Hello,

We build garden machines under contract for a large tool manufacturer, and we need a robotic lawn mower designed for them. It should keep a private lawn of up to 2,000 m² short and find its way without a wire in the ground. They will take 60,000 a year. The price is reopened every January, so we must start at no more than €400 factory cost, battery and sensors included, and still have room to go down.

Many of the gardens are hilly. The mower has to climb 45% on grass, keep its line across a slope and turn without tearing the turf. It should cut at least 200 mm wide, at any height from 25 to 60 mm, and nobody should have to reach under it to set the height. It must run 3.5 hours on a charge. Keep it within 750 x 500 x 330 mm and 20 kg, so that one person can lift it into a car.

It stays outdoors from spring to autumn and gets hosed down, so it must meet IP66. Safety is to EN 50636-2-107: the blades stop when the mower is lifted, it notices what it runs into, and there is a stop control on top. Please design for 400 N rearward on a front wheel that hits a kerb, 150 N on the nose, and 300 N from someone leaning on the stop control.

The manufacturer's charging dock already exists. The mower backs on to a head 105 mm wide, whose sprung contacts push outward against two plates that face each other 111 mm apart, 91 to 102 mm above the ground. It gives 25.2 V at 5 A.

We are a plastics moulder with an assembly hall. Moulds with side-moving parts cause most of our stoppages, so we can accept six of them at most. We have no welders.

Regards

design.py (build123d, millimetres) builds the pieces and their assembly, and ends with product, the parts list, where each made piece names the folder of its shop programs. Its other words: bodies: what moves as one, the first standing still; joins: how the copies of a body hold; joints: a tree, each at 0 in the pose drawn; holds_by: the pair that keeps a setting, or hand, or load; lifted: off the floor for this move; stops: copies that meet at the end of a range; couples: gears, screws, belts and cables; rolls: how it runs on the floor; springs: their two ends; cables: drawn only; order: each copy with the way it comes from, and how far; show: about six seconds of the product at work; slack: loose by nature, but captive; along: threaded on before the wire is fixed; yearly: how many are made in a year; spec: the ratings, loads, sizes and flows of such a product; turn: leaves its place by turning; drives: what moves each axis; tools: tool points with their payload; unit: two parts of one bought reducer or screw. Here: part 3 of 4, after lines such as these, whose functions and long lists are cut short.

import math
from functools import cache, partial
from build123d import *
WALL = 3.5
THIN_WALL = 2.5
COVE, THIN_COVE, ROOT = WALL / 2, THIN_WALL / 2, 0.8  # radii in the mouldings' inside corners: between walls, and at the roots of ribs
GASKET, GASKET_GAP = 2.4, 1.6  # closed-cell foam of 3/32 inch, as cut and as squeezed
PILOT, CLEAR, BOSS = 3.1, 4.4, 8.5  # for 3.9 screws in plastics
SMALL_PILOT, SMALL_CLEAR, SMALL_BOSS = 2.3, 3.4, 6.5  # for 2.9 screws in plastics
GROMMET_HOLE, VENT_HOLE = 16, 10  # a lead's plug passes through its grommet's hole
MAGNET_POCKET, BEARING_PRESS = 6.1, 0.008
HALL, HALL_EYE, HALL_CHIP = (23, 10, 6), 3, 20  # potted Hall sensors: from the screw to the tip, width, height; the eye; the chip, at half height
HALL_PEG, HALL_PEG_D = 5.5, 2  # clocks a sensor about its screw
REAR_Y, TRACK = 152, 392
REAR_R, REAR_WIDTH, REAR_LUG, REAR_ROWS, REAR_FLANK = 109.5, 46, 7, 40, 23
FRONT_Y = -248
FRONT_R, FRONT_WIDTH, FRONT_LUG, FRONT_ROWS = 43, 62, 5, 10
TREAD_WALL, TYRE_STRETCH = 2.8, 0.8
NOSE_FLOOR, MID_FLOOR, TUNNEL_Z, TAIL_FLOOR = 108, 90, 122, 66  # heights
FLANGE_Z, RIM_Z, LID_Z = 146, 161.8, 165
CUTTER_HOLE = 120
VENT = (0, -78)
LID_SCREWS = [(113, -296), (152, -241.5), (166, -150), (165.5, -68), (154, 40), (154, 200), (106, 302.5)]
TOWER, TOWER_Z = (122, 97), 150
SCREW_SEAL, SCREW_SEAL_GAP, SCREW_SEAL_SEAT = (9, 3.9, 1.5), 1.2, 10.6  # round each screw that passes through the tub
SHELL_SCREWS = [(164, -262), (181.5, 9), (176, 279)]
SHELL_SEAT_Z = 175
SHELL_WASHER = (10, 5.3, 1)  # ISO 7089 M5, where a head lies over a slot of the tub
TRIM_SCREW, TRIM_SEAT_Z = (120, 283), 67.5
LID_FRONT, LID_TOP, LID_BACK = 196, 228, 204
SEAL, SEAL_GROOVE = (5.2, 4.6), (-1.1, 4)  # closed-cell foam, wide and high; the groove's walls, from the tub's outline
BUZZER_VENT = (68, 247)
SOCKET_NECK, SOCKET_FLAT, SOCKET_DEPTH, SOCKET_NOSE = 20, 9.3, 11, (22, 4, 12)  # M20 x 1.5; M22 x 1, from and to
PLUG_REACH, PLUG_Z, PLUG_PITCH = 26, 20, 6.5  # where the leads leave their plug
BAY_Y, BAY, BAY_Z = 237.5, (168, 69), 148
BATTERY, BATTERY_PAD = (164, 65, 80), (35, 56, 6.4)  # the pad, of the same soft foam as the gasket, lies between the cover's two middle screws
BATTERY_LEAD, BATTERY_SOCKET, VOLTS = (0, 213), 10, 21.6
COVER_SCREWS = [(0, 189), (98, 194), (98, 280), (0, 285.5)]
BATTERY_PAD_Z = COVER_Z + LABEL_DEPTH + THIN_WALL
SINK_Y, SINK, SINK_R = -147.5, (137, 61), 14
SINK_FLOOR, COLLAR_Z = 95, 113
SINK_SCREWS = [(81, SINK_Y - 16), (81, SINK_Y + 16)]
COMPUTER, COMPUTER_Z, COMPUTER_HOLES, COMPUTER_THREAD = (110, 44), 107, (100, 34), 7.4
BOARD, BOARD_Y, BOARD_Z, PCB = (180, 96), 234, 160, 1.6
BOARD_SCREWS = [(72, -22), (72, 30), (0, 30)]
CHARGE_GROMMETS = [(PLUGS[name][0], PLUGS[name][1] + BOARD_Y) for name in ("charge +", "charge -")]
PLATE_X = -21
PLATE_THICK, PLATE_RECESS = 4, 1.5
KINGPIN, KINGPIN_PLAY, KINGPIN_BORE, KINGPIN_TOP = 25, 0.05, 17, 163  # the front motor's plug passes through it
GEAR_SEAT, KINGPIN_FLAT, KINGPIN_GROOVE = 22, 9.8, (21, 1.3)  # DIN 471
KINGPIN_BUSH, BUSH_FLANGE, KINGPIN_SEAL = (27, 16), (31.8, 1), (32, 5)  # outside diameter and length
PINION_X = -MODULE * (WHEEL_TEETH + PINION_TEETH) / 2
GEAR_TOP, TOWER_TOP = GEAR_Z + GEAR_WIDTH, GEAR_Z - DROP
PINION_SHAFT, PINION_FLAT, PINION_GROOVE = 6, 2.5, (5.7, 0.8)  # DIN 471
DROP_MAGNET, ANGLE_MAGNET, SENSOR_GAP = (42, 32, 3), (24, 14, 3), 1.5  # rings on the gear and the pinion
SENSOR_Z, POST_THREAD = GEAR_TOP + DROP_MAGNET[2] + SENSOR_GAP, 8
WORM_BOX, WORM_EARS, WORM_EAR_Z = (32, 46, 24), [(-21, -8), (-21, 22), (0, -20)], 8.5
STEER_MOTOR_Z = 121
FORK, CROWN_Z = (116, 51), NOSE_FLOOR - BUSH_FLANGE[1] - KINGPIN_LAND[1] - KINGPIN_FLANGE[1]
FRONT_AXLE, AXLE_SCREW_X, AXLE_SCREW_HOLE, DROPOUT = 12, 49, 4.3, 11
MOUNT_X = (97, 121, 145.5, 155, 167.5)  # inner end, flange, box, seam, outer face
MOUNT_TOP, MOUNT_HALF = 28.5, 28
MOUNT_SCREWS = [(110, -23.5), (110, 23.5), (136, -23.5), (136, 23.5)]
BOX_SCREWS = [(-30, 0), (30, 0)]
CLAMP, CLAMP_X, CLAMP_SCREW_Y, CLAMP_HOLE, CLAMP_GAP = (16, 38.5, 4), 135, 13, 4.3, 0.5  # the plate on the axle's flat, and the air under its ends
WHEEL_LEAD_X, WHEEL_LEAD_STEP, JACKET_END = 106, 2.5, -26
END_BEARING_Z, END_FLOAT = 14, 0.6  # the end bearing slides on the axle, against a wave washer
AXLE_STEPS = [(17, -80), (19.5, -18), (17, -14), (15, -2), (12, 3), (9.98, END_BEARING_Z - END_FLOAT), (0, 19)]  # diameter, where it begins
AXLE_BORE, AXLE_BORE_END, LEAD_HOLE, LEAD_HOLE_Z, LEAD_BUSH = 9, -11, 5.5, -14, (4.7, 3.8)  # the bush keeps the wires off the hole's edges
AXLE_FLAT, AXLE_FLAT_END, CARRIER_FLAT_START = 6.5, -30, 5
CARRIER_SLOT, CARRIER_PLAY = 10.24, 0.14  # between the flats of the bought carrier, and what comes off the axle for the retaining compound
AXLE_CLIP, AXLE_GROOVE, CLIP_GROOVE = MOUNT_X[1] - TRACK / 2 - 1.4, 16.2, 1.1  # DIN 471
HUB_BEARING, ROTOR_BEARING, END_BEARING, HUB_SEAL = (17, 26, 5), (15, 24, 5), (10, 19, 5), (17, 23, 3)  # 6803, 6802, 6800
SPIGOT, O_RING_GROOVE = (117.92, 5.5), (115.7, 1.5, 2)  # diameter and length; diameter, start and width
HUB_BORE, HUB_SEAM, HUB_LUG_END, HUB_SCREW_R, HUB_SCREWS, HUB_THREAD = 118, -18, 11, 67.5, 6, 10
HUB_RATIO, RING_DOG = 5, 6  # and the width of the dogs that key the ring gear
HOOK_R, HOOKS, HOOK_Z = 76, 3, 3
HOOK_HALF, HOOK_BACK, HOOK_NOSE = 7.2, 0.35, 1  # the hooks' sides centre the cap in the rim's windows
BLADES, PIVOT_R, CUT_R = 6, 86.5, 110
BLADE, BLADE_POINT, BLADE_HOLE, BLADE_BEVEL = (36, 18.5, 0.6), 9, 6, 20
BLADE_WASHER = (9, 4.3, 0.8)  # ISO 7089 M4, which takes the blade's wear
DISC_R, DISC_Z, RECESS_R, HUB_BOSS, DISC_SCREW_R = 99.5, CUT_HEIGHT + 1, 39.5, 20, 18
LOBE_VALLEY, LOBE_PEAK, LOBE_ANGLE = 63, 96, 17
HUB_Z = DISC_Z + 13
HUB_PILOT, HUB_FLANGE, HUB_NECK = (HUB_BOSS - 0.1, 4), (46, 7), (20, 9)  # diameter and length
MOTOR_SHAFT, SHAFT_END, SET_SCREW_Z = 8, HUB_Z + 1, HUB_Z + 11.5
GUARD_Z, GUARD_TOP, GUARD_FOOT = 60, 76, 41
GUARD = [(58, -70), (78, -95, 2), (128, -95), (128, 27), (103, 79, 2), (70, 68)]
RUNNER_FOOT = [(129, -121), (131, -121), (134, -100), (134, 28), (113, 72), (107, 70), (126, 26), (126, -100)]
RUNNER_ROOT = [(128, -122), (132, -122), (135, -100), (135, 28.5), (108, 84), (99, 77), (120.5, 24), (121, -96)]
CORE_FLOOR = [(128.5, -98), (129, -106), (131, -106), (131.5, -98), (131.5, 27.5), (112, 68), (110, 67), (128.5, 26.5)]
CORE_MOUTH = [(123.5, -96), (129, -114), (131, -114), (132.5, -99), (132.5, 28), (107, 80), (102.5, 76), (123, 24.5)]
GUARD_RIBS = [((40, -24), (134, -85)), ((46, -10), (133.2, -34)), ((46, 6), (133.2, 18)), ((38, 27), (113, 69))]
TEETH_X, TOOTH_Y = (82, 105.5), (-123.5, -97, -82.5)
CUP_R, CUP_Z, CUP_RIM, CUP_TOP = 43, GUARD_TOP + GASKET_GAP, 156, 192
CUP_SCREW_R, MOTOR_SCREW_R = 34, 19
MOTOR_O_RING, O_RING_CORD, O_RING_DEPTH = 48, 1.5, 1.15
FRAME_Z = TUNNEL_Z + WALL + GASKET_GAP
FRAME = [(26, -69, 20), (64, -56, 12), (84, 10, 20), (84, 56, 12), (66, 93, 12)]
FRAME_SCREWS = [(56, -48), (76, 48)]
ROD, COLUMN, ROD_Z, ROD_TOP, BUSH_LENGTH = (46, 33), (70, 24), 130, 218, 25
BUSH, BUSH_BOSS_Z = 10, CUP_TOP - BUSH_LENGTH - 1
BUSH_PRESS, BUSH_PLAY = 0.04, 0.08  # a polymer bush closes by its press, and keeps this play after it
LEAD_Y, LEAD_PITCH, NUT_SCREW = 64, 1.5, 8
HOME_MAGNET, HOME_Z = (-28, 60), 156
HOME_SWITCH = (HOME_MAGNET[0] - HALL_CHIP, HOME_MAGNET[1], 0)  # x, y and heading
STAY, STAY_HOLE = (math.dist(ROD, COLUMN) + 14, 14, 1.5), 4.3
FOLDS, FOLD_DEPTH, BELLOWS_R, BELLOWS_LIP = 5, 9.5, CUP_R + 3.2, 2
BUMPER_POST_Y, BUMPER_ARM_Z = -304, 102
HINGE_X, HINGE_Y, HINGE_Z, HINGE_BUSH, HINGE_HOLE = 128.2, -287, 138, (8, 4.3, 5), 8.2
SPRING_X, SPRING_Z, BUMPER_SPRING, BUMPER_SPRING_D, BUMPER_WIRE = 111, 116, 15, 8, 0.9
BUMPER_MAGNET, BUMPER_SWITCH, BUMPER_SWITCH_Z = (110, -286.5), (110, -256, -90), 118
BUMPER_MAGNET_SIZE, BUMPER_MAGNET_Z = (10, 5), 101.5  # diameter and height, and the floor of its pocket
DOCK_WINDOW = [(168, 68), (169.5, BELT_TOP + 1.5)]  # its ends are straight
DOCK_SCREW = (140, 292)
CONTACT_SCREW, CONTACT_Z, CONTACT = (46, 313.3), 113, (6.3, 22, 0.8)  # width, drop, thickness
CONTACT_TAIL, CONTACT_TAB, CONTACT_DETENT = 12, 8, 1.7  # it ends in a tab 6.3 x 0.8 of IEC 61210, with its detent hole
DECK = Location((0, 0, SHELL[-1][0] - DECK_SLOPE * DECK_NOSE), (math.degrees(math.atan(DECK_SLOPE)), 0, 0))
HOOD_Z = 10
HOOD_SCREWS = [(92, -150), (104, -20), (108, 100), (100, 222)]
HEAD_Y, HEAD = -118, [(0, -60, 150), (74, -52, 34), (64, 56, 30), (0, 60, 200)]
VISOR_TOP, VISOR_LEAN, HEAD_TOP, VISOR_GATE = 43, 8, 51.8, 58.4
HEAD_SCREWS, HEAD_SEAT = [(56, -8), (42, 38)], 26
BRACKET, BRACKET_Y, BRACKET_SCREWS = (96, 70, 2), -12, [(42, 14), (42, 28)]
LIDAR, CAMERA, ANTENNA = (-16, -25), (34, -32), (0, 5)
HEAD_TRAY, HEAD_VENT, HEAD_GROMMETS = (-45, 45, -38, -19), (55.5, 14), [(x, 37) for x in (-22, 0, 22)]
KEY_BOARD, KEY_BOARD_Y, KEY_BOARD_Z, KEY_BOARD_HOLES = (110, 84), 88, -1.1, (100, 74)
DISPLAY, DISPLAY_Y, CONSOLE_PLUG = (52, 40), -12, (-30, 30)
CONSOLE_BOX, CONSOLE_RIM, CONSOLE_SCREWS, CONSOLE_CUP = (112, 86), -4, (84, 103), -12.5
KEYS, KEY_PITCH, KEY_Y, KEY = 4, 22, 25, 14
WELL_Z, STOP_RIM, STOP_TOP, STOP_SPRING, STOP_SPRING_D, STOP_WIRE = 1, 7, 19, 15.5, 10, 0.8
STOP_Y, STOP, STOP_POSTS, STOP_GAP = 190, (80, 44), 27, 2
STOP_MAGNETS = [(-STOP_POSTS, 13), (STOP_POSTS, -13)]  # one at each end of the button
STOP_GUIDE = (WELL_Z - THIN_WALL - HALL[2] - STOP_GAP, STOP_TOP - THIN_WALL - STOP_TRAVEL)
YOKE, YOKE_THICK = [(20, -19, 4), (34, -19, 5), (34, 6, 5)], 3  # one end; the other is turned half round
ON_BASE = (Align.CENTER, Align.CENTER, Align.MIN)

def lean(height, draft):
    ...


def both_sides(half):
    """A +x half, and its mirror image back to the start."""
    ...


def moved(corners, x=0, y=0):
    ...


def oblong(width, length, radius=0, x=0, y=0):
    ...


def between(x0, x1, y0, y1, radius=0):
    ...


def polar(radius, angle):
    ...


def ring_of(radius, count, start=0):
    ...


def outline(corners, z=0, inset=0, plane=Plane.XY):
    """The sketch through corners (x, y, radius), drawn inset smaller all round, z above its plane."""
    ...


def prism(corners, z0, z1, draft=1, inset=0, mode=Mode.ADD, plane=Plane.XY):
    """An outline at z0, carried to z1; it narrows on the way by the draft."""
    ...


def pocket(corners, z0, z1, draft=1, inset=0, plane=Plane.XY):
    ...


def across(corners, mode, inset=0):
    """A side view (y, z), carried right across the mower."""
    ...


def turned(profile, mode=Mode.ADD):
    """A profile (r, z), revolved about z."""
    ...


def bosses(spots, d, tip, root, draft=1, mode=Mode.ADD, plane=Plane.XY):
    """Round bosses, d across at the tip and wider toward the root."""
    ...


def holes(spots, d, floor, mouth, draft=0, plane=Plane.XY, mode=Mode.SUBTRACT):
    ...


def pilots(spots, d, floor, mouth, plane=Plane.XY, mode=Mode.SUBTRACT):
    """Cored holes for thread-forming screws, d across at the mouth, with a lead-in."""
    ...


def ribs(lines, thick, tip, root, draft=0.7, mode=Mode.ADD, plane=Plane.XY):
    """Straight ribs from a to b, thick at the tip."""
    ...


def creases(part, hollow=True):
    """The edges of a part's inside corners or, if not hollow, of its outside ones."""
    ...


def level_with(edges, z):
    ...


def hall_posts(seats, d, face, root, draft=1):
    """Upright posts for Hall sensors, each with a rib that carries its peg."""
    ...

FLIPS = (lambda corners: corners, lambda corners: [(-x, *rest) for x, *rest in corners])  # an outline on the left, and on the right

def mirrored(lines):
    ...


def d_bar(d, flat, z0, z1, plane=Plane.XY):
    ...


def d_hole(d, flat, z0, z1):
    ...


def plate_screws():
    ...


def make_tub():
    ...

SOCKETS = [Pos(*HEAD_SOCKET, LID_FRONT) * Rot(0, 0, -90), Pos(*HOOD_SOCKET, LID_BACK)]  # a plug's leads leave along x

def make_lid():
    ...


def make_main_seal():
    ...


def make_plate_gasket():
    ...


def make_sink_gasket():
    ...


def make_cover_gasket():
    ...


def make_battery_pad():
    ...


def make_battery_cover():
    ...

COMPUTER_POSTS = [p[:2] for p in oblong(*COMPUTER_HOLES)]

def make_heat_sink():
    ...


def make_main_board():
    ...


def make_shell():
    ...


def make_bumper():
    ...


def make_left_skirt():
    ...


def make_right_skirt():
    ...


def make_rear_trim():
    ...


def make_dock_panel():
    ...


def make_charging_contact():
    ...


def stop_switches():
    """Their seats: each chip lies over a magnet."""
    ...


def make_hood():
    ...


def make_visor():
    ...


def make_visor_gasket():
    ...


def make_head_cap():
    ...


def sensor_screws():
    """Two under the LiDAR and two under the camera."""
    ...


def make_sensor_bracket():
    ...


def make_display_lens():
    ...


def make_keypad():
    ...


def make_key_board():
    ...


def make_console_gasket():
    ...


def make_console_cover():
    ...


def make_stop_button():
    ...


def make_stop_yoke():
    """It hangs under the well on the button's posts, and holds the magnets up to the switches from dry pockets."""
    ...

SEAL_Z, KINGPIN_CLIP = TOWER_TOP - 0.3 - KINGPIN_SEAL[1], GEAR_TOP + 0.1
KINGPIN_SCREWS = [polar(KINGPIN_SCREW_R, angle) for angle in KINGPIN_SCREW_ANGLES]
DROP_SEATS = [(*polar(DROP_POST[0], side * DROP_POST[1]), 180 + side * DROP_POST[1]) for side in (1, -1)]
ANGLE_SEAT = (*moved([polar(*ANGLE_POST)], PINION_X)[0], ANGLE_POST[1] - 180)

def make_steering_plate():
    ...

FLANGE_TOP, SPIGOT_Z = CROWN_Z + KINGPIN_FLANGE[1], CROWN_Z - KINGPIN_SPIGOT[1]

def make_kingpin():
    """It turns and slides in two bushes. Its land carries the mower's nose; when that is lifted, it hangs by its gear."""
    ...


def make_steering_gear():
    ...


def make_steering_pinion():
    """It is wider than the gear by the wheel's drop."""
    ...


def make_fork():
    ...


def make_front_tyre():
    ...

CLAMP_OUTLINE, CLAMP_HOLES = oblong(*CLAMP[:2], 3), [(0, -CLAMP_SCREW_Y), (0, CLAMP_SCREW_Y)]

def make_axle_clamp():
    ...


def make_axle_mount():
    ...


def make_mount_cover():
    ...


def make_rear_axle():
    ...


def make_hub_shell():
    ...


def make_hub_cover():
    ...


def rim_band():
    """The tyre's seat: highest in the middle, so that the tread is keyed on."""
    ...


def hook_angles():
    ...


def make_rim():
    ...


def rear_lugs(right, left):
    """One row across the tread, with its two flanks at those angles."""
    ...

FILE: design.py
def make_rear_tyre():
    base, edge, angles = REAR_R - REAR_LUG, REAR_WIDTH / 2, [360 * k / REAR_ROWS for k in range(REAR_ROWS)]
    flank = lambda off: off + 1 if REAR_FLANK <= off < 45 else REAR_FLANK  # beside the mould's four partings a flank slopes more
    with BuildPart() as tyre:
        turned([(base, -edge), (base, edge), *rim_band()[::-1]])
        add([Rot(0, 0, a) * Rot(180 * (k % 2), 0, 0) * rear_lugs(*(flank(-a % 90), flank(a % 90))[::(-1) ** k]) for k, a in enumerate(angles)])
    return tyre.part


def at_hooks(corners):
    return [[tuple(Vector(p[:2]).rotate(Axis.Z, a))[:2] for p in corners] for a in hook_angles()]


def make_wheel_cap():
    web, crown = HUB_LUG_END + WALL, 445 / 2 - TRACK / 2
    with BuildPart() as cap:
        turned([(0, crown), (20, crown, 12), (29, 22.3, 6), (85, 19.7, 3), (85.5, web), (83.3, web), (83.1, 16.9), (82.4, 17.6), (28.5, 20.1, 8), (19.5, crown - 2.3, 10), (0, crown - 2.3)])
        for a in range(0, 360, 60):  # spokes
            loft([outline([(32, -5, 2.5), (81, -15, 5), (81, 15, 5), (32, 5, 2.5)], z, inset, Plane(Rot(0, 0, a) * Pos(0, 0, 24.9) * Rot(0, 2.6, 0))) for z, inset in ((-2.2, 0), (0.3, 2))], ruled=True)
        for a in hook_angles():  # hooks, each under the window that lets the mould form it
            plane = Plane.XY.rotated((0, 0, a))
            prism(between(HOOK_R - 1.7, HOOK_R - HOOK_BACK, -HOOK_HALF, HOOK_HALF), HOOK_Z - 0.1, 19, -0.6, plane=plane)
            loft([outline(between(HOOK_R - 1.7, HOOK_R + reach, narrow - HOOK_HALF, HOOK_HALF - narrow), z, 0, plane) for z, reach, narrow in ((HOOK_Z - 0.1, HOOK_NOSE, 0), (HOOK_Z - 4, -0.7, 0.1))], ruled=True)
            pocket(between(HOOK_R - HOOK_BACK, HOOK_R + HOOK_NOSE + 0.9, -HOOK_HALF - 0.8, HOOK_HALF + 0.8), HOOK_Z - 0.1, crown, -0.6, plane=plane)
    return cap.part


# Cutter and lift

def make_lift_frame():
    top, rods, columns = FRAME_Z + WALL, both_sides([ROD]), both_sides([COLUMN])
    ears = [(y, LEAD_Y - x) for x, y in WORM_EARS]
    with BuildPart() as frame:
        prism(both_sides(FRAME), FRAME_Z, top + 5)
        pocket(both_sides(FRAME), top + 5, top, 1, THIN_WALL)
        bosses([(0, 0)], 2 * CUP_R + 9.6, top + 5, top)
        bosses(rods, 14.5, top + 10, top)
        bosses(columns, 10, ROD_TOP, top, 1.5)
        ribs(mirrored([(COLUMN, (COLUMN[0], -12)), (COLUMN, ROD)]), 2.2, top + 9, top)
        ribs(mirrored([(COLUMN, (COLUMN[0], 6)), (COLUMN, (COLUMN[0] + 12, COLUMN[1]))]), 1.8, top + 45, top, 0.6)
        bosses(ears, SMALL_BOSS, top + WORM_EAR_Z, top)
        hall_posts([HOME_SWITCH], SMALL_BOSS, HOME_Z, top, 0.6)
        holes([(0, 0)], 2 * CUP_R + 5.6, FRAME_Z, top + 5, 1)
        holes(rods, 8.1, ROD_Z, top + 10, 0.5)  # the rods are bonded in, with the cup on them
        holes(columns, 5.4, ROD_TOP - 14, FRAME_Z, 1.4)
        pilots(columns, PILOT, ROD_TOP - 14, ROD_TOP)
        pilots(ears, SMALL_PILOT, top - 1, top + WORM_EAR_Z)
        pilots([HOME_SWITCH], SMALL_PILOT, top + 6, HOME_Z)
        holes(both_sides(FRAME_SCREWS), CLEAR, FRAME_Z, top)
    return frame.part


STAY_OUTLINE, STAY_HOLES = oblong(*STAY[:2], 3), both_sides([(math.dist(ROD, COLUMN) / 2, 0)])


def make_rod_stay():
    with BuildPart() as stay:
        extrude(outline(STAY_OUTLINE), STAY[2], dir=(0, 0, 1))
        holes(STAY_HOLES, STAY_HOLE, 0, STAY[2])
    return stay.part


def make_motor_cup():
    rods, floor, taper, feet = both_sides([ROD]), CUP_Z + WALL, lean(CUP_TOP - CUP_Z, 0.6), ring_of(CUP_SCREW_R, 4)
    with BuildPart() as cup:
        bosses([(0, 0)], 2 * CUP_R, CUP_Z, CUP_TOP, 0.6)
        prism(both_sides([(54, 22, 3), (57, 40, 6), (30, 70, 10), (12, 79, 6)]), CUP_TOP, CUP_TOP - WALL)
        bosses(rods, 15, BUSH_BOSS_Z, CUP_TOP - 1, 0.7)
        ribs(mirrored([((0.7 * ROD[0], 0.7 * ROD[1]), ROD)]), 3, CUP_TOP - BUSH_LENGTH + 1, CUP_TOP - 1)
        ribs(mirrored([((15, 39), (15, 73))]), 2, CUP_TOP - 9, CUP_TOP - 1)
        turned([(0, floor), (CUP_R - WALL, floor, 1.5), (CUP_R - WALL + taper, CUP_TOP), (0, CUP_TOP)], Mode.SUBTRACT)
        across([(-60, CUP_RIM), (4, CUP_RIM, 8), (21, CUP_TOP + 1), (-60, CUP_TOP + 1)], Mode.SUBTRACT)
        bosses(feet, BOSS, floor + 9, floor - 1)
        bosses(feet, BOSS, GUARD_TOP, CUP_Z + 1)
        pilots(feet, PILOT, floor + 7, GUARD_TOP)
        holes([(0, 0)], 22.2, CUP_Z, floor)  # the motor's pilot
        turned(between(MOTOR_O_RING / 2 - 0.25, MOTOR_O_RING / 2 + O_RING_CORD + 0.25, floor - O_RING_DEPTH, floor), Mode.SUBTRACT)
        holes(ring_of(MOTOR_SCREW_R, 4, 45), CLEAR, CUP_Z, floor)
        holes(rods, BUSH, BUSH_BOSS_Z, CUP_TOP)
        holes([(0, LEAD_Y)], 9, CUP_TOP - WALL, CUP_TOP)
        holes(both_sides([(NUT_SCREW, LEAD_Y)]), SMALL_CLEAR, CUP_TOP - WALL, CUP_TOP)
        holes([HOME_MAGNET], MAGNET_POCKET, CUP_TOP - WALL, CUP_TOP)
    return cup.part


def make_bellows():
    low, r, edge = (GUARD_TOP + CUP_Z - BELLOWS_LIP) / 2, BELLOWS_R, CUTTER_HOLE / 2 + 5.5
    first, last = low + BELLOWS_LIP, FRAME_Z - GASKET_GAP
    heights = [first + (last - first) * k / (2 * FOLDS) for k in range(2 * FOLDS + 1)]
    bead = [(edge - 1.5, last), (edge - 2, last - 0.5), (edge - 3, last - 0.5), (edge - 3.5, last)]  # seals on the tub
    inside = [(r + FOLD_DEPTH * (k % 2), z) for k, z in enumerate(heights)]
    with BuildPart() as bellows:
        turned([(CUP_SCREW_R + 5.5, low), (CUP_SCREW_R + 5.5, first), *inside, (r, FRAME_Z), (edge, FRAME_Z), (edge, last), *bead, *moved(inside[::-1], THIN_WALL), (r + THIN_WALL, low)])
    return bellows.part


def make_guard():
    top = GUARD_Z + THIN_WALL
    tip, knee, heel = TOOTH_Y
    guard_ribs = lambda mode: ribs(mirrored(GUARD_RIBS), 2, GUARD_TOP - 1.5, GUARD_FOOT + 1, 0.6, mode)
    with BuildPart() as guard:
        prism(both_sides(GUARD), top, GUARD_Z, 2)
        for flip in FLIPS:
            loft([outline(flip(RUNNER_FOOT), GUARD_FOOT), outline(flip(RUNNER_ROOT), top)], ruled=True)
        fillet([edge for edge in level_with(creases(guard.part), GUARD_Z) if edge.length > 100], THIN_COVE)
        for flip in FLIPS:
            for x in TEETH_X:
                loft([outline(flip([(x - 0.7, tip + 0.5), (x + 0.7, tip + 0.5), (x + 2.7, knee - 1), (x + 2.5, knee), (x - 2.5, knee), (x - 2.7, knee - 1)]), GUARD_FOOT + 2),
                      outline(flip([(x - 1.1, tip), (x + 1.1, tip), (x + 4, knee - 1), (x + 5, heel), (x - 5, heel), (x - 4, knee - 1)]), top)], ruled=True)
        # The dome that carries it, and ribs from there into the runners
        turned([(0, GUARD_Z), (56, GUARD_Z), (56, top), (52, top, THIN_COVE), (46, GUARD_TOP, 2), (0, GUARD_TOP)])
        with BuildPart() as ribbed:
            prism(oblong(300, 220), top, GUARD_Z, 0)
            guard_ribs(Mode.ADD)
            fillet(level_with(creases(ribbed.part), top), ROOT)
            prism(both_sides(GUARD), GUARD_Z + 1, GUARD_TOP, 1, 1, Mode.INTERSECT)
        with BuildPart(mode=Mode.SUBTRACT) as core:  # the runners and teeth are cored from above
            for flip in FLIPS:
                loft([outline(flip(CORE_FLOOR), GUARD_FOOT + THIN_WALL), outline(flip(CORE_MOUTH), top + 1)], ruled=True)
            guard_ribs(Mode.SUBTRACT)
            add([cell.fillet(ROOT, [edge for edge in creases(cell, hollow=False) if edge.center().Z < top]) for cell in core.solids()], mode=Mode.REPLACE)
            for x, y in both_sides([(x, knee) for x in TEETH_X]):
                loft([outline(oblong(1.4, 3, 0, x, y - 1), GUARD_FOOT + 10), outline(oblong(3.4, 15, 0, x, y + 3), top)], ruled=True)
        turned([(0, GUARD_Z), (49.3, GUARD_Z), (43.8, GUARD_TOP - WALL, THIN_COVE), (24.5, GUARD_TOP - WALL), (24.5, GUARD_TOP), (0, GUARD_TOP)], Mode.SUBTRACT)
        holes(ring_of(CUP_SCREW_R, 4), CLEAR, GUARD_TOP - WALL, GUARD_TOP)
    return guard.part


def make_disc_hub():
    (pilot, flange, neck), bore = (size[0] / 2 for size in (HUB_PILOT, HUB_FLANGE, HUB_NECK)), MOTOR_SHAFT / 2
    foot, back = HUB_Z - HUB_PILOT[1], HUB_Z + HUB_FLANGE[1]
    top = back + HUB_NECK[1]
    with BuildPart() as hub:
        turned([(0, foot), (pilot - 0.5, foot), (pilot, foot + 0.5), (pilot, HUB_Z), (flange, HUB_Z), (flange, back - 0.5), (flange - 0.5, back), (neck, back), (neck, top - 0.5),
                (neck - 0.5, top), (bore, top), (bore, SHAFT_END - 1), (0, SHAFT_END - 1 - lean(bore, 20))])
        holes(ring_of(DISC_SCREW_R, 3, -90), 4, HUB_Z, back)
        holes([(0, SET_SCREW_Z)], 4, 0, -neck, plane=Plane.YZ)
    return hub.part


def pivots():
    return ring_of(PIVOT_R, BLADES, -90)


def make_disc():
    lobes = [(*polar(r, 360 * k / BLADES - 90 + a), round_) for k in range(BLADES) for r, a, round_ in ((LOBE_PEAK, -LOBE_ANGLE, 34), (LOBE_VALLEY, 0, 16), (LOBE_PEAK, LOBE_ANGLE, 34))]
    face, seat = DISC_Z + WALL, HUB_Z - WALL
    with BuildPart() as disc:
        turned([(0, DISC_Z), (DISC_R - 0.3, DISC_Z, 1.5), (DISC_R, DISC_Z + 8), (DISC_R - 2.4, DISC_Z + 8), (DISC_R - 2.6, face), (0, face)])
        prism(lobes, face, face + WALL, 45, -2.2)
        pocket(lobes, DISC_Z, face, 45, -1)
        turned([(0, face), (RECESS_R + 3, face + 1), (RECESS_R - 2, HUB_Z, 2), (0, HUB_Z)])
        turned([(0, face), (RECESS_R, face), (RECESS_R - 4, seat, 1), (HUB_BOSS / 2, seat), (HUB_BOSS / 2, HUB_Z), (0, HUB_Z)], Mode.SUBTRACT)
        turned([(25, HUB_Z), (25.2, HUB_Z + 8), (27, HUB_Z + 8), (27.2, HUB_Z)])  # labyrinth lip
        bosses(pivots(), 10, DISC_Z + 10, face - 1)
        fillet([edge for edge in creases(disc.part) if edge.is_closed], ROOT)
        holes(pivots(), 5, DISC_Z + 7.5, DISC_Z)
        holes(pivots(), BLADE_WASHER[0] + 0.3, DISC_Z + BLADE_WASHER[2], DISC_Z)
        holes(ring_of(DISC_SCREW_R, 3, -90), CLEAR, seat, HUB_Z)
    return disc.part


def blade_outline():
    length, width, _ = BLADE
    tip = CUT_R - PIVOT_R
    heel = tip - length
    return [(heel, -width / 4, 0.6), (heel + BLADE_POINT, -width / 2, 0.6), (tip, -width / 2, 0.6), (tip, width / 2, 0.6), (heel + BLADE_POINT, width / 2, 0.6), (heel, width / 4, 0.6)]


def make_blade():
    _, width, thick = BLADE
    with BuildPart() as blade:
        extrude(outline(blade_outline()), thick, dir=(0, 0, 1))
        holes([(0, 0)], BLADE_HOLE, 0, thick)
        for side in (1, -1):  # both edges are ground
            across([(side * width / 2, 0), (side * width / 2, 1), (side * (width / 2 - 1 / math.tan(math.radians(BLADE_BEVEL))), 1)], Mode.SUBTRACT)
    return blade.part


THREAD, THREAD_PITCH, THREAD_LENGTH, CROSS_Z = 4, 0.7, 6, (3.5, 1.6)  # M4


def blade_screw_profile(shank):
    """The shoulder screw, with its thread at that radius."""
    blank, tip = (THREAD - 0.65 * THREAD_PITCH) / 2, -THREAD_LENGTH
    run_out = [(shank, -THREAD_PITCH), (blank, -THREAD_PITCH)] if shank > blank else []
    return [(0, tip), (shank - 0.3, tip), (shank, tip + 0.4), *run_out, (blank, 0), (2.75, 0), (2.75, 1.1), (4.3, 1.1), (4.3, 2.4), (3.9, 3.1), (2.8, CROSS_Z[0]), (0, CROSS_Z[0])]


CROSS = [(2.1, 0.5), (0.5, 0.5), (0.5, 2.1), (-0.5, 2.1), (-0.5, 0.5), (-2.1, 0.5), (-2.1, -0.5), (-0.5, -0.5), (-0.5, -2.1), (0.5, -2.1), (0.5, -0.5), (2.1, -0.5)]


def make_blade_screw():
    with BuildPart() as screw:
        turned(blade_screw_profile(THREAD / 2))
        pocket(CROSS, *CROSS_Z, 0)
    return screw.part


# Springs, as fitted

def tube(outer, inner, length):
    with BuildPart() as part:
        Cylinder(outer / 2, length, align=ON_BASE)
        if inner:
            Cylinder(inner / 2, length, align=ON_BASE, mode=Mode.SUBTRACT)
    return part.part


def make_bumper_spring():
    return tube(BUMPER_SPRING_D, BUMPER_SPRING_D - 2 * BUMPER_WIRE, BUMPER_SPRING)


def make_stop_spring():
    return tube(STOP_SPRING_D, STOP_SPRING_D - 2 * STOP_WIRE, STOP_SPRING)


# Standard parts

def revolved(profile):
    with BuildPart() as part:
        turned(profile)
    return part.part


@cache
def screw(kind, d, length):
    """Thread-forming pan head, ISO 4762 cap head or ISO 7380 button head."""
    r = d / 2
    shank = [(0, -length), (0.1 * d, -length), (r, 0.8 * d - length), (r, 0)] if kind == "pan" else [(0, -length), (r - 0.4, -length), (r, 0.4 - length), (r, 0)]
    head = {"pan": [(0.95 * d, 0), (0.95 * d, 0.48 * d), (0.63 * d, 0.83 * d)], "cap": [(0.75 * d + 0.5, 0), (0.75 * d + 0.5, 0.9 * d), (0.75 * d + 0.15, d)],
            "button": [(0.95 * d, 0), (0.95 * d, 0.08 * d), (0.85 * d, 0.24 * d), (0.42 * d, 0.55 * d)]}[kind]
    top = head[-1][1]
    with BuildPart() as part:
        turned([*shank, *head, (0, top)])
        pocket(ring_of(0.36 * d, 6), top, 0.45 * top, 0)
    return part.part


def make_countersunk_screw():  # ISO 10642 M4 x 12
    with BuildPart() as part:
        turned([(0, -12), (1.6, -12), (2, -11.6), (2, -2.48), (4.48, 0), (0, 0)])
        pocket(ring_of(2.5 / math.sqrt(3), 6), 0, -1.8, 0)
    return part.part


def make_lock_nut():  # ISO 10511 M4
    with BuildPart() as nut:
        prism(ring_of(7 / math.sqrt(3), 6), 0, 3.2, 0)
        bosses([(0, 0)], 6.8, 5, 3.2, 0)
        holes([(0, 0)], 4, 0, 5)
    return nut.part


def insert(d, length):
    return revolved(between(d / 2, d / 2 + 0.5, -length, 0))


def make_set_screw():  # ISO 4026 M4 x 6
    with BuildPart() as grub:
        turned([(0, -6), (1.55, -6), (2, -5.5), (2, 0), (0, 0)])
        pocket(ring_of(2 / math.sqrt(3), 6), 0, -2.3, 0)
    return grub.part


def bearing(bore, outside, width):
    """Inner and outer ring."""
    split = bore + 0.32 * (outside - bore)
    return tube(split, bore, width), tube(outside, split + 0.5, width)


def lip_seal(shaft, outside, width):
    r, rim, lip = shaft / 2, outside / 2, shaft / 2 - 0.15  # the lip presses on the shaft
    return revolved([(r + 0.8, 0), (rim, 0), (rim, width), (rim - 0.9, width), (rim - 0.9, 1), (r + 1.5, 1), (r + 0.9, width - 0.5), (lip, width - 0.5), (lip, width - 1.2)])


def make_kingpin_bush():
    (outside, length), (flange, thick), bore = KINGPIN_BUSH, BUSH_FLANGE, KINGPIN + BUSH_PRESS
    r = (outside + BUSH_PRESS) / 2
    return revolved([(bore / 2 + 0.5, -thick), (flange / 2, -thick), (flange / 2, 0), (r, 0), (r, length - thick - 0.5), (r - 0.3, length - thick), (bore / 2, length - thick), (bore / 2, 0.5 - thick)])


def circlip(groove, outside, thick=1):  # DIN 471
    with BuildPart() as clip:
        turned(between(groove / 2, outside / 2, 0, thick))
        pocket(between(-outside, 0, -1.2 * thick, 1.2 * thick), 0, thick, 0)
    return clip.part


def o_ring(bore):
    with BuildPart() as ring:
        Torus((bore + O_RING_CORD) / 2, O_RING_CORD / 2)
    return ring.part


def make_grommet():
    r = GROMMET_HOLE / 2
    return revolved([(2.5, -1), (4, -1), (4, WALL), (r - 2.2, WALL), (r - 2.2, -2), (r - 0.5, -2), (r + 1, 0), (r + 0.35, 0), (r + 0.35, WALL), (r + 2, WALL), (r + 2, WALL + 1.5), (2.5, WALL + 1.5)])


def make_vent():
    r = VENT_HOLE / 2
    return revolved([(2.5, WALL + 2), (r - 0.4, WALL + 2), (r + 0.8, WALL), (r + 0.35, WALL), (r + 0.35, 0), (7.5, 0), (7.5, -3), (0, -3), (0, -1), (2.5, -1)])


def make_rod():
    with BuildPart() as rod:
        turned([(0, 0), (3.5, 0), (4, 0.5), (4, ROD_TOP - ROD_Z), (0, ROD_TOP - ROD_Z)])
        holes([(0, 0)], 4, ROD_TOP - ROD_Z - 10, ROD_TOP - ROD_Z)
    return rod.part


# Bought units

def make_stator():
    with BuildPart() as stator:
        turned([(8.48, -14), (14, -14), (14, -11), (30, -11), (30, -13), (48, -13), (48, -3), (30, -3), (30, -5), (14, -5), (14, -2.3), (8.48, -2.3)])
        with Locations((0, 0, -8)):
            with PolarLocations(38, 18):  # coils
                Box(13, 9, 13)
        pocket(oblong(14, LEAD_HOLE, 0, -14.5), -14, -10, 0)  # way of the lead
    return stator.part


SUN_SEAT, SUN_FLAT = 30, 14


def make_rotor():
    with BuildPart() as rotor:
        turned([(48.5, -13.5), (54, -13.5), (54, 2.5), (0, 2.5), (0, -0.5), (51, -0.5), (51, -2.5), (48.5, -2.5)])
        d_hole(SUN_SEAT - 0.04, SUN_FLAT, -0.5, 2.5)
    return rotor.part


def make_sun():
    seat = (ROTOR_BEARING[1] - BEARING_PRESS) / 2
    with BuildPart() as sun:
        add(d_bar(SUN_SEAT, SUN_FLAT, -2, 2.5))
        turned([(0, 2.5), (16, 2.5), (16, 3.3), (15, 3.3), (15, 4.5), (10.9, 4.5), (10.9, 11), (0, 11)])
        turned([(0, -2), (seat, -2), (seat, 3), (10.5, 3), (10.5, 3.4), (8.4, 3.4), (8.4, 11), (0, 11)], Mode.SUBTRACT)
    return sun.part


def make_carrier():
    with BuildPart() as carrier:
        bosses([(0, 0)], 16, 3, 13.3, 0)
        prism([(x, y, 8) for x, y in ring_of(50, 3)], 11.3, 13.3, 0)
        bosses(ring_of(33, 3), 43.8, 5, 11, 0)  # planets
        bosses(ring_of(33, 3), 8, 11, 11.3, 0)
        with BuildSketch(Plane.XY.offset(3)):
            Circle(AXLE_STEPS[4][0] / 2 + 0.02)
            Rectangle(CARRIER_SLOT, 20, mode=Mode.INTERSECT)
        extrude(amount=10.3, mode=Mode.SUBTRACT)
        holes([(0, 0)], 12.6, 3, 5)
    return carrier.part


def make_ring_gear():
    r, end = HUB_BORE / 2 + 0.04, HUB_SEAM + SPIGOT[1] + 0.5
    with BuildPart() as ring:
        turned([(16, 3.7), (57, 3.7), (57, end), (r, end), (r, HUB_LUG_END), (57, HUB_LUG_END), (57, 14.5), (55.1, 14.5), (55.1, 4.5), (16, 4.5)])
        ribs(list(zip(ring_of(50, HUB_SCREWS, 30), ring_of(60, HUB_SCREWS, 30))), RING_DOG + 0.5, HUB_LUG_END, 15, 3, Mode.SUBTRACT)
    return ring.part


def make_front_axle():
    with BuildPart() as axle:
        Cylinder(FRONT_AXLE / 2, FORK[0] - 1)
        Cylinder(26, 30)
        holes([(0, AXLE_SCREW_X), (0, -AXLE_SCREW_X)], 4.3, -10, 10, plane=Plane.XZ)
    return axle.part


def make_front_shell():
    r, half = FRONT_R - FRONT_LUG - TREAD_WALL + TYRE_STRETCH, FRONT_WIDTH / 2
    side = [(FRONT_AXLE / 2 + 0.05, half + 7), (12, half + 7), (21, half + 4.5), (22, half + 0.5), (r, half + 0.5)]
    inside = [(FRONT_AXLE / 2 + 0.05, half - 4), (r - 4, half - 4)]
    with BuildPart() as shell:
        turned([*side, *((x, -z) for x, z in side[::-1]), *((x, -z) for x, z in inside), *inside[::-1]])
        with PolarLocations(r, FRONT_ROWS // 2):
            Box(2.4 + 2 * TYRE_STRETCH, 4, FRONT_WIDTH + 1, mode=Mode.SUBTRACT)
    return shell.part


def make_worm_motor():
    width, length, height = WORM_BOX
    with BuildPart() as motor:
        prism(between(-width / 2, width / 2, -15, length - 15, 3), 0, height, 0)
        bosses([(0, height / 2)], 24, -(length + 19), -(length - 15), 0, plane=Plane.XZ)
        ribs([((x, y), (0.6 * x, y if x else 0.6 * y)) for x, y in WORM_EARS], 7, WORM_EAR_Z, WORM_EAR_Z + 3, 0)
        bosses(WORM_EARS, 7, WORM_EAR_Z, WORM_EAR_Z + 3, 0)
        holes(WORM_EARS, 3.2, WORM_EAR_Z, WORM_EAR_Z + 3)
        holes([(0, 0)], 8.1, 4, height)
    return motor.part


def make_worm_shaft():
    shoulder, groove, r = TOWER_TOP - STEER_MOTOR_Z, GEAR_TOP + 0.1 - STEER_MOTOR_Z, PINION_SHAFT / 2
    with BuildPart() as shaft:
        turned([(0, 4.1), (4, 4.1), (4, shoulder), (r, shoulder), (r, groove + 1.8), (r - 0.4, groove + 2.2), (0, groove + 2.2)])
        turned(between(PINION_GROOVE[0] / 2, r, groove, groove + PINION_GROOVE[1]), Mode.SUBTRACT)
        pocket(between(-PINION_FLAT, -5, -5, 5), shoulder, groove + 2.2, 0)
    return shaft.part


def make_lead_nut():
    with BuildPart() as nut:
        turned([(4.03, -8), (5.1, -8), (5.1, -3.5), (11, -3.5), (11, 0), (4.03, 0)])
        holes(both_sides([(NUT_SCREW, 0)]), 3, -3.5, 0)
    return nut.part


def make_blade_motor():
    with BuildPart() as motor:
        turned([(4.05, -2.5), (11, -2.5), (11, 0), (28.5, 0), (28.5, 58, 3), (0, 58), (0, 50), (4.05, 50), (4.05, 45), (13, 45), (13, 10), (4.05, 10)])
        holes(ring_of(MOTOR_SCREW_R, 4, 45), 4, 9, 0)
    return motor.part


def make_blade_shaft():
    tip = SHAFT_END - CUP_Z - WALL
    with BuildPart() as shaft:
        turned([(0, tip), (3.5, tip), (3.99, tip + 0.5), (3.99, 11), (12.5, 11), (12.5, 44), (3.99, 44), (3.99, 49.9), (0, 49.9)])
        pocket(between(-3.5, -6, -5, 5), tip + 7.5, tip + 14.5, 0)  # sunk, so that the set screw keeps the hub on
    return shaft.part


def make_hall_sensor():
    """A potted sensor along x, with its screw at the origin and a hole for the peg beside it."""
    length, width, height = HALL
    with BuildPart() as sensor:
        prism(between(-4, 11, -4, 4, 3), 0, HALL_EYE, 0)
        prism(between(8, length, -width / 2, width / 2, 1), 0, height, 0)
        holes([(0, 0)], 3.2, 0, HALL_EYE)
        holes([(HALL_PEG, 0)], HALL_PEG_D + 0.15, 0, HALL_EYE)
    return sensor.part


def make_lid_socket():
    nose, flange, top = SOCKET_NOSE
    with BuildPart() as socket:
        add(d_bar(SOCKET_NECK, SOCKET_FLAT, -SOCKET_DEPTH, SCREW_SEAL_GAP))
        turned([(0, SCREW_SEAL_GAP), (14, SCREW_SEAL_GAP), (14, flange), (nose / 2, flange), (nose / 2, top - 0.5), (nose / 2 - 0.5, top), (0, top)])
    return socket.part


def make_socket_nut():
    with BuildPart() as nut:
        prism(ring_of(24 / math.sqrt(3), 6), 0, 4, 0)
        holes([(0, 0)], SOCKET_NECK, 0, 4)
    return nut.part


def make_lid_plug():
    nose, flange, top = SOCKET_NOSE
    with BuildPart() as plug:
        turned([(nose / 2, flange + 0.5), (14, flange + 0.5), (14, top + 2), (12.5, top + 2), (12.5, PLUG_Z + 6, 2), (0, PLUG_Z + 6), (0, top), (nose / 2, top)])
        prism(between(0, PLUG_REACH, -11, 11, 2), PLUG_Z - 5, PLUG_Z + 5, 0)
    return plug.part


def make_receptacle():
    """On the contact's tab; the lead leaves it upward."""
    width, _, thick = CONTACT
    with BuildPart() as receptacle:
        prism(between(-CONTACT_TAIL - 4, CONTACT_TAB - CONTACT_TAIL - 0.3, -4.3, 4.3, 1), -1.6, 3.2, 0)
        bosses([(-CONTACT_TAIL - 0.5, 0)], 6.6, 10, 3.2, 0)
        pocket(between(-CONTACT_TAIL, 0, 0.02 - width / 2, width / 2 - 0.02), 0.02, thick - 0.02, 0)
    return receptacle.part


def make_battery():
    with BuildPart() as battery:
        prism(oblong(*BATTERY[:2], 7), 0, BATTERY[2], 0)
        holes(moved([BATTERY_LEAD], 0, -BAY_Y), 14, BATTERY[2] - 11, BATTERY[2])
    return battery.part


def make_battery_socket():
    stem = BATTERY_SOCKET / 2 - 0.1
    return revolved([(0, -10), (5.8, -10), (7, -8), (7, 0), (stem, 0), (stem, WALL + 4), (0, WALL + 4)])


def make_computer():
    with BuildPart() as computer:
        prism(oblong(*COMPUTER, 3), 0, PCB, 0)
        prism(oblong(44, 32, 2), 0, SINK_FLOOR + WALL + 0.8 - COMPUTER_Z, 0)  # heat spreader
        prism(oblong(54, 12, 1, 0, 12), PCB, PCB + 7, 0)  # sensor sockets
        prism(oblong(12, 12, 1, -38, 4), PCB, PCB + 7, 0)  # supply and bus
        prism(oblong(30, 20, 1, 22, -9), PCB, PCB + 3, 0)  # cellular and radio module
        holes([p[:2] for p in oblong(*COMPUTER_HOLES)], 3.2, 0, PCB)
    return computer.part


def make_lidar():
    with BuildPart() as lidar:
        prism(oblong(62, 38, 4), 0, 30, 0)
        prism(oblong(52, 20, 4, 0, 16), 19, 20.5, 0, plane=Plane.XZ)
        holes(moved(sensor_screws()[:2], -LIDAR[0], -LIDAR[1]), 3, 6, 0)
    return lidar.part


def make_camera():
    with BuildPart() as camera:
        prism(oblong(22, 20, 2), 0, 26, 0)
        bosses([(0, 15)], 13, 17, 10, 0, plane=Plane.XZ)
        holes(moved(sensor_screws()[2:], -CAMERA[0], -CAMERA[1]), 3, 6, 0)
    return camera.part


def slab(width, length, height, radius=1):
    with BuildPart() as part:
        prism(oblong(width, length, radius), 0, height, 0)
    return part.part


# Places

FLIP = Rot(180, 0, 0)
SIDES = [Rot(0, 0, 0), Rot(0, 0, 180)]  # left, right
MOUNTS = [Pos(0, REAR_Y, REAR_R) * side for side in SIDES]
WHEELS = [mount * Pos(TRACK / 2, 0, 0) * Rot(0, 90, 0) for mount in MOUNTS]
PIVOT = Pos(0, FRONT_Y, 0)
FRONT_WHEEL = PIVOT * Pos(0, 0, FRONT_R) * Rot(0, 90, 0)
LIFT_MOTOR = Pos(0, LEAD_Y, FRAME_Z + WALL) * Rot(0, 0, -90)
STEER_MOTOR = PIVOT * Pos(PINION_X, 0, STEER_MOTOR_Z)
HEAD_FRAME = DECK * Pos(0, HEAD_Y, 0)
ON_BRACKET = HEAD_FRAME * Pos(0, 0, HOOD_Z + BRACKET[2])
CONSOLE = DECK * Pos(0, KEY_BOARD_Y, 0)
STOP_FRAME = DECK * Pos(0, STOP_Y, 0)
SPRING_Y = BUMPER_POST_Y + WALL
HINGES = [Pos(0, HINGE_Y, HINGE_Z) * side * Pos(HINGE_X, 0, 0) * Rot(0, 90, 0) for side in SIDES]
STAY_ANGLE = math.degrees(math.atan2(COLUMN[1] - ROD[1], COLUMN[0] - ROD[0]))
CONTACTS = [Pos(*spot, CONTACT_Z) * side for spot, side in zip(both_sides([CONTACT_SCREW]), SIDES)]


def on_seats(seats, z, frame=Location()):
    return [frame * Pos(x, y, z) * Rot(0, 0, heading) for x, y, heading in seats]


DROP_SWITCHES, (ANGLE_SENSOR,), (HOME_SENSOR,) = on_seats(DROP_SEATS, SENSOR_Z, PIVOT), on_seats([ANGLE_SEAT], SENSOR_Z, PIVOT), on_seats([HOME_SWITCH], HOME_Z)
BUMPER_SWITCHES = [seat * FLIP for seat in on_seats(both_sides([BUMPER_SWITCH]), BUMPER_SWITCH_Z + HALL_EYE)]
STOP_SWITCHES = [seat * FLIP for seat in on_seats(stop_switches(), WELL_Z - THIN_WALL, DECK)]


def at(spots, z, piece, frame=Location()):
    return [frame * Pos(p[0], p[1], z) * piece for p in spots]


def under(spots, z, piece, frame=Location()):
    """The same, upside down."""
    return [frame * Pos(p[0], p[1], z) * FLIP * piece for p in spots]


def on_hubs(z, piece):
    return [wheel * Pos(0, 0, z) * piece for wheel in WHEELS]


if __name__ == "__main__":
    long_screw, small_screw, post_screw, hub_screw = screw("pan", 3.9, 13), screw("pan", 2.9, 9.5), screw("button", 3, 10), screw("button", 4, 12)
    hub_bearing, rotor_bearing, end_bearing = (bearing(*size) for size in (HUB_BEARING, ROTOR_BEARING, END_BEARING))
    tub, blade, contact, stay, worm_motor = make_tub(), make_blade(), make_charging_contact(), make_rod_stay(), make_worm_motor()
    mount, mount_cover, clamp, grommet, hall_sensor = make_axle_mount(), make_mount_cover(), make_axle_clamp(), make_grommet(), make_hall_sensor()
    magnet, washer, bumper_spring, lock_nut = tube(6, 0, 3), tube(12, 4.3, 1), make_bumper_spring(), make_lock_nut()
    screw_seal, vent, kingpin_bush, receptacle = tube(*SCREW_SEAL), make_vent(), make_kingpin_bush(), make_receptacle()
    socket, socket_seal, socket_nut, plug = make_lid_socket(), tube(27, SOCKET_NECK, SCREW_SEAL[2]), make_socket_nut(), make_lid_plug()
    assembly = Compound(children=[
        Location() * tub,  # Tub-1
        Location() * make_lid(),  # Lid-1
        Pos(0, 0, LID_Z - SEAL[1]) * make_main_seal(),  # Main seal-1
        *at(both_sides(LID_SCREWS), LID_Z + WALL, long_screw),  # Lid screw
        *under(both_sides([TOWER]), TOWER_Z - WALL, long_screw),  # Tower screw
        *at(both_sides([TOWER]), TOWER_Z - (SCREW_SEAL[2] - SCREW_SEAL_GAP) / 2, screw_seal),  # Tower seal
        *[seat * socket for seat in SOCKETS],  # Lid socket

        *[seat * Pos(0, 0, (SCREW_SEAL_GAP - SCREW_SEAL[2]) / 2) * socket_seal for seat in SOCKETS],  # Socket seal
        *[seat * Pos(0, 0, -WALL) * FLIP * socket_nut for seat in SOCKETS],  # Socket nut
        *[seat * plug for seat in SOCKETS],  # Lid plug
        *at(CHARGE_GROMMETS, LID_BACK - WALL, grommet),  # Grommet
        *at(both_sides([(WHEEL_LEAD_X, REAR_Y)]), REAR_R + MOUNT_TOP + WHEEL_LEAD_STEP, grommet),  # Grommet
        Pos(*VENT, TUNNEL_Z) * vent,  # Vent-1
        Pos(*BUZZER_VENT, LID_BACK) * FLIP * vent,  # Vent-2
        Pos(0, BAY_Y, BAY_Z - BATTERY[2]) * make_battery(),  # Battery-1
        Pos(*BATTERY_LEAD, BAY_Z) * make_battery_socket(),  # Battery socket-1
        Location() * make_battery_cover(),  # Battery cover-1
        Pos(0, BAY_Y, BATTERY_PAD_Z) * make_battery_pad(),  # Battery pad-1
        Pos(0, BAY_Y, TAIL_FLOOR - GASKET_GAP) * make_cover_gasket(),  # Cover gasket-1
        *under(both_sides(COVER_SCREWS), TAIL_FLOOR - THIN_WALL, long_screw),  # Cover screw
        Pos(0, BOARD_Y, BOARD_Z) * make_main_board(),  # Main board-1
        *at(moved(both_sides(BOARD_SCREWS), 0, BOARD_Y), BOARD_Z + PCB, small_screw),  # Board screw
        Pos(0, SINK_Y, 0) * make_heat_sink(),  # Heat sink-1
        Pos(0, SINK_Y, COLLAR_Z) * make_sink_gasket(),  # Sink gasket-1
        *at(both_sides(SINK_SCREWS), COLLAR_Z + GASKET_GAP + WALL, long_screw),  # Sink screw
        Pos(0, SINK_Y, SINK_FLOOR + WALL) * slab(42, 30, 1),  # Thermal pad-1
        Pos(0, SINK_Y, COMPUTER_Z) * make_computer(),  # Vision computer-1
        *at(moved(COMPUTER_POSTS, 0, SINK_Y), COMPUTER_Z + PCB, screw("button", 3, 8)),  # Computer screw

        Location() * make_shell(),  # Shell-1
        *under(both_sides(SHELL_SCREWS), SHELL_SEAT_Z, insert(5, 8)),  # Shell insert
        *under(both_sides(SHELL_SCREWS[:2]), FLANGE_Z - WALL, screw("cap", 5, 40)),  # Skirt screw
        *under(both_sides(SHELL_SCREWS[2:]), FLANGE_Z, tube(*SHELL_WASHER)),  # Shell washer
        *under(both_sides(SHELL_SCREWS[2:]), FLANGE_Z - SHELL_WASHER[2], screw("cap", 5, 40)),  # Shell screw
        Location() * make_left_skirt(),  # Left skirt-1
        Location() * make_right_skirt(),  # Right skirt-1
        Location() * make_rear_trim(),  # Rear trim-1
        *under(both_sides([TRIM_SCREW]), TRIM_SEAT_Z - WALL, small_screw),  # Trim screw
        Location() * make_dock_panel(),  # Dock panel-1
        *at(both_sides([DOCK_SCREW]), DOCK_WINDOW[0][1] + 0.3 + WALL, small_screw),  # Dock screw
        *[seat * contact for seat in CONTACTS],  # Charging contact
        *[seat * receptacle for seat in CONTACTS],  # Receptacle
        *at(both_sides([CONTACT_SCREW]), CONTACT_Z + CONTACT[2], small_screw),  # Contact screw
        Location() * make_bumper(),  # Bumper-1
        *[Pos(x, SPRING_Y, SPRING_Z) * Rot(-90, 0, 0) * bumper_spring for x in (SPRING_X, -SPRING_X)],  # Bumper spring
        *at(both_sides([BUMPER_MAGNET]), BUMPER_MAGNET_Z, tube(BUMPER_MAGNET_SIZE[0], 0, BUMPER_MAGNET_SIZE[1])),  # Bumper magnet
        *[hinge * tube(*HINGE_BUSH) for hinge in HINGES],  # Hinge bush
        *[hinge * Pos(0, 0, HINGE_BUSH[2]) * washer for hinge in HINGES],  # Hinge washer
        *[hinge * Pos(0, 0, HINGE_BUSH[2] + 1) * screw("pan", 3.9, 16) for hinge in HINGES],  # Hinge screw
        *[seat * hall_sensor for seat in BUMPER_SWITCHES],  # Bumper switch
        *at(both_sides([BUMPER_SWITCH]), BUMPER_SWITCH_Z + HALL_EYE, small_screw),  # Switch screw

        DECK * make_hood(),  # Hood-1
        *under(both_sides(HOOD_SCREWS), -WALL, small_screw, DECK),  # Hood screw
        HEAD_FRAME * make_visor(),  # Visor-1
        HEAD_FRAME * Pos(0, 0, VISOR_TOP - GASKET) * make_visor_gasket(),  # Visor gasket-1
        HEAD_FRAME * make_head_cap(),  # Head cap-1
        *under(both_sides(HEAD_SCREWS), HEAD_SEAT - THIN_WALL, small_screw, HEAD_FRAME),  # Head screw
        HEAD_FRAME * Pos(0, BRACKET_Y, HOOD_Z) * make_sensor_bracket(),  # Sensor bracket-1
        *at(moved(both_sides(BRACKET_SCREWS), 0, BRACKET_Y), 0, small_screw, ON_BRACKET),  # Bracket screw
        ON_BRACKET * Pos(*LIDAR) * make_lidar(),  # LiDAR-1
        ON_BRACKET * Pos(*CAMERA) * make_camera(),  # Camera-1
        *under(sensor_screws(), HOOD_Z, screw("cap", 3, 6), HEAD_FRAME),  # Sensor screw
        ON_BRACKET * Pos(*ANTENNA) * slab(25, 20, 20, 3),  # Antenna-1
        *under(HEAD_GROMMETS, HOOD_Z, grommet, HEAD_FRAME),  # Grommet
        HEAD_FRAME * Pos(*HEAD_VENT, HOOD_Z - WALL) * vent,  # Vent-3
        CONSOLE * Pos(0, DISPLAY_Y, 0) * make_display_lens(),  # Display lens-1
        CONSOLE * Pos(0, DISPLAY_Y, KEY_BOARD_Z + PCB) * slab(60, 43, 5),  # Display-1
        CONSOLE * Pos(0, KEY_Y, 0) * make_keypad(),  # Keypad-1
        CONSOLE * Pos(0, 0, KEY_BOARD_Z) * make_key_board(),  # Key board-1
        *under(oblong(*KEY_BOARD_HOLES), KEY_BOARD_Z, small_screw, CONSOLE),  # Console screw
        CONSOLE * make_console_cover(),  # Console cover-1
        CONSOLE * Pos(0, 0, CONSOLE_RIM - GASKET_GAP) * make_console_gasket(),  # Console gasket-1
        *under(oblong(*CONSOLE_SCREWS), CONSOLE_RIM - GASKET_GAP - THIN_WALL, small_screw, CONSOLE),  # Console screw
        *under([CONSOLE_PLUG], CONSOLE_CUP, grommet, CONSOLE),  # Grommet
        STOP_FRAME * make_stop_button(),  # Stop button-1
        STOP_FRAME * Pos(0, 0, WELL_Z) * make_stop_spring(),  # Stop spring-1
        STOP_FRAME * make_stop_yoke(),  # Stop yoke-1
        *at(STOP_MAGNETS, STOP_GUIDE[0] - YOKE_THICK, magnet, STOP_FRAME),  # Stop magnet
        *under(both_sides([(STOP_POSTS, 0)]), STOP_GUIDE[0] - YOKE_THICK, long_screw, STOP_FRAME),  # Stop screw
        *[seat * hall_sensor for seat in STOP_SWITCHES],  # Stop switch
        *under(stop_switches(), WELL_Z - THIN_WALL - HALL_EYE, small_screw, DECK),  # Switch screw

        *[place * mount for place in MOUNTS],  # Axle mount
        *at(both_sides(moved(MOUNT_SCREWS, 0, REAR_Y)), REAR_R + MOUNT_TOP, screw_seal),  # Mount seal
        *at(both_sides(moved(MOUNT_SCREWS, 0, REAR_Y)), REAR_R + MOUNT_TOP + WALL + SCREW_SEAL_GAP, long_screw),  # Mount screw
        *[place * Plane.YZ.offset(MOUNT_X[3]).location * mount_cover for place in MOUNTS],  # Mount cover
        *[copy for place in MOUNTS for copy in at(BOX_SCREWS, MOUNT_X[4], small_screw, place * Plane.YZ.location)],  # Box screw
        *[place * Pos(CLAMP_X, 0, AXLE_FLAT) * clamp for place in MOUNTS],  # Axle clamp
        *[copy for place in MOUNTS for copy in at(moved(CLAMP_HOLES, CLAMP_X), AXLE_FLAT - CLAMP_GAP, insert(4, 8), place)],  # Clamp insert
        *[copy for place in MOUNTS for copy in at(moved(CLAMP_HOLES, CLAMP_X), AXLE_FLAT + CLAMP[2], screw("cap", 4, 12), place)],  # Clamp screw
        *on_hubs(0, make_rear_axle()),  # Rear axle
        *on_hubs(AXLE_CLIP + 0.05, circlip(AXLE_GROOVE, 21)),  # Axle clip
        *on_hubs(AXLE_STEPS[0][1] + 8, tube(AXLE_BORE + 0.8, 5, 6)),  # Axle plug
        *on_hubs(LEAD_HOLE_Z, Rot(0, -90, 0) * Pos(0, 0, AXLE_BORE / 2 - 0.3) * tube(LEAD_HOLE + BUSH_PRESS, *LEAD_BUSH)),  # Lead bush
        *on_hubs(0, make_stator()),  # Wheel stator
        *on_hubs(0, make_rotor()),  # Wheel rotor
        *on_hubs(0, make_sun()),  # Sun gear
        *on_hubs(0, make_carrier()),  # Planet carrier
        *on_hubs(0, make_ring_gear()),  # Ring gear
        *on_hubs(HUB_SEAM - 5, hub_bearing[0]),  # Hub bearing inner
        *on_hubs(HUB_SEAM - 5, hub_bearing[1]),  # Hub bearing outer
        *on_hubs(AXLE_STEPS[3][1], rotor_bearing[0]),  # Rotor bearing inner
        *on_hubs(AXLE_STEPS[3][1], rotor_bearing[1]),  # Rotor bearing outer
        *on_hubs(AXLE_STEPS[5][1], tube(13, 10.2, END_FLOAT + 0.2)),  # Wave washer
        *on_hubs(END_BEARING_Z, end_bearing[0]),  # End bearing inner
        *on_hubs(END_BEARING_Z, end_bearing[1]),  # End bearing outer
        *on_hubs(HUB_SEAM - 9, lip_seal(HUB_SEAL[0], HUB_SEAL[1] + 0.2, HUB_SEAL[2])),  # Hub seal
        *on_hubs(HUB_SEAM + 2.5, o_ring(115)),  # Hub O-ring
        *on_hubs(0, make_hub_shell()),  # Hub shell
        *on_hubs(0, make_hub_cover()),  # Hub cover
        *[copy for wheel in WHEELS for copy in under(ring_of(HUB_SCREW_R, HUB_SCREWS), HUB_SEAM - WALL, hub_screw, wheel)],  # Hub screw
        *on_hubs(0, make_rim()),  # Rim
        *on_hubs(0, make_rear_tyre()),  # Rear tyre
        *[copy for wheel in WHEELS for copy in at(ring_of(HUB_SCREW_R, HUB_SCREWS), HUB_LUG_END + WALL, hub_screw, wheel)],  # Wheel screw
        *on_hubs(0, make_wheel_cap()),  # Wheel cap

        PIVOT * make_steering_plate(),  # Steering plate-1
        PIVOT * Pos(PLATE_X, 0, NOSE_FLOOR + PLATE_THICK) * make_plate_gasket(),  # Plate gasket-1
        *under(plate_screws(), NOSE_FLOOR + PLATE_RECESS, long_screw, PIVOT),  # Plate screw
        PIVOT * make_kingpin(),  # Kingpin-1
        *at(KINGPIN_SCREWS, FLANGE_TOP, make_countersunk_screw(), PIVOT),  # Kingpin screw
        PIVOT * Pos(0, 0, NOSE_FLOOR) * kingpin_bush,  # Kingpin bush-1
        PIVOT * Pos(0, 0, SEAL_Z - BUSH_FLANGE[1]) * FLIP * kingpin_bush,  # Kingpin bush-2
        PIVOT * Pos(0, 0, SEAL_Z + KINGPIN_SEAL[1]) * FLIP * lip_seal(KINGPIN - KINGPIN_PLAY, KINGPIN_SEAL[0] + 0.2, KINGPIN_SEAL[1]),  # Kingpin seal-1
        PIVOT * Pos(0, 0, KINGPIN_CLIP + 0.05) * circlip(KINGPIN_GROOVE[0], 26.6, 1.2),  # Kingpin clip-1
        PIVOT * Pos(0, 0, KINGPIN_TOP - 9) * tube(KINGPIN_BORE + 1.6, 4, 8),  # Kingpin plug-1
        PIVOT * make_steering_gear(),  # Steering gear-1
        PIVOT * Pos(0, 0, GEAR_TOP) * tube(*DROP_MAGNET),  # Drop magnet-1
        *[seat * hall_sensor for seat in DROP_SWITCHES],  # Drop switch
        ANGLE_SENSOR * hall_sensor,  # Angle sensor-1
        STEER_MOTOR * worm_motor,  # Steering motor-1
        STEER_MOTOR * make_worm_shaft(),  # Steering shaft-1
        *at(WORM_EARS, WORM_EAR_Z + 3, post_screw, STEER_MOTOR),  # Post screw
        *at([*DROP_SEATS, ANGLE_SEAT], SENSOR_Z + HALL_EYE, post_screw, PIVOT),  # Post screw
        PIVOT * Pos(PINION_X, 0, TOWER_TOP) * make_steering_pinion(),  # Steering pinion-1
        PIVOT * Pos(PINION_X, 0, GEAR_TOP + 0.15) * circlip(PINION_GROOVE[0], 8.9, 0.7),  # Pinion clip-1
        PIVOT * Pos(PINION_X, 0, GEAR_TOP) * tube(*ANGLE_MAGNET),  # Angle magnet-1
        PIVOT * make_fork(),  # Fork-1
        FRONT_WHEEL * make_front_axle(),  # Front motor axle-1
        FRONT_WHEEL * make_front_shell(),  # Front motor shell-1
        FRONT_WHEEL * make_front_tyre(),  # Front tyre-1
        *at(both_sides([(AXLE_SCREW_X, FRONT_R)]), DROPOUT - 0.15, screw("cap", 4, 30), PIVOT * Plane.XZ.location),  # Axle screw
        *under(both_sides([(AXLE_SCREW_X, FRONT_R)]), 0.15 - DROPOUT, lock_nut, PIVOT * Plane.XZ.location),  # Axle nut
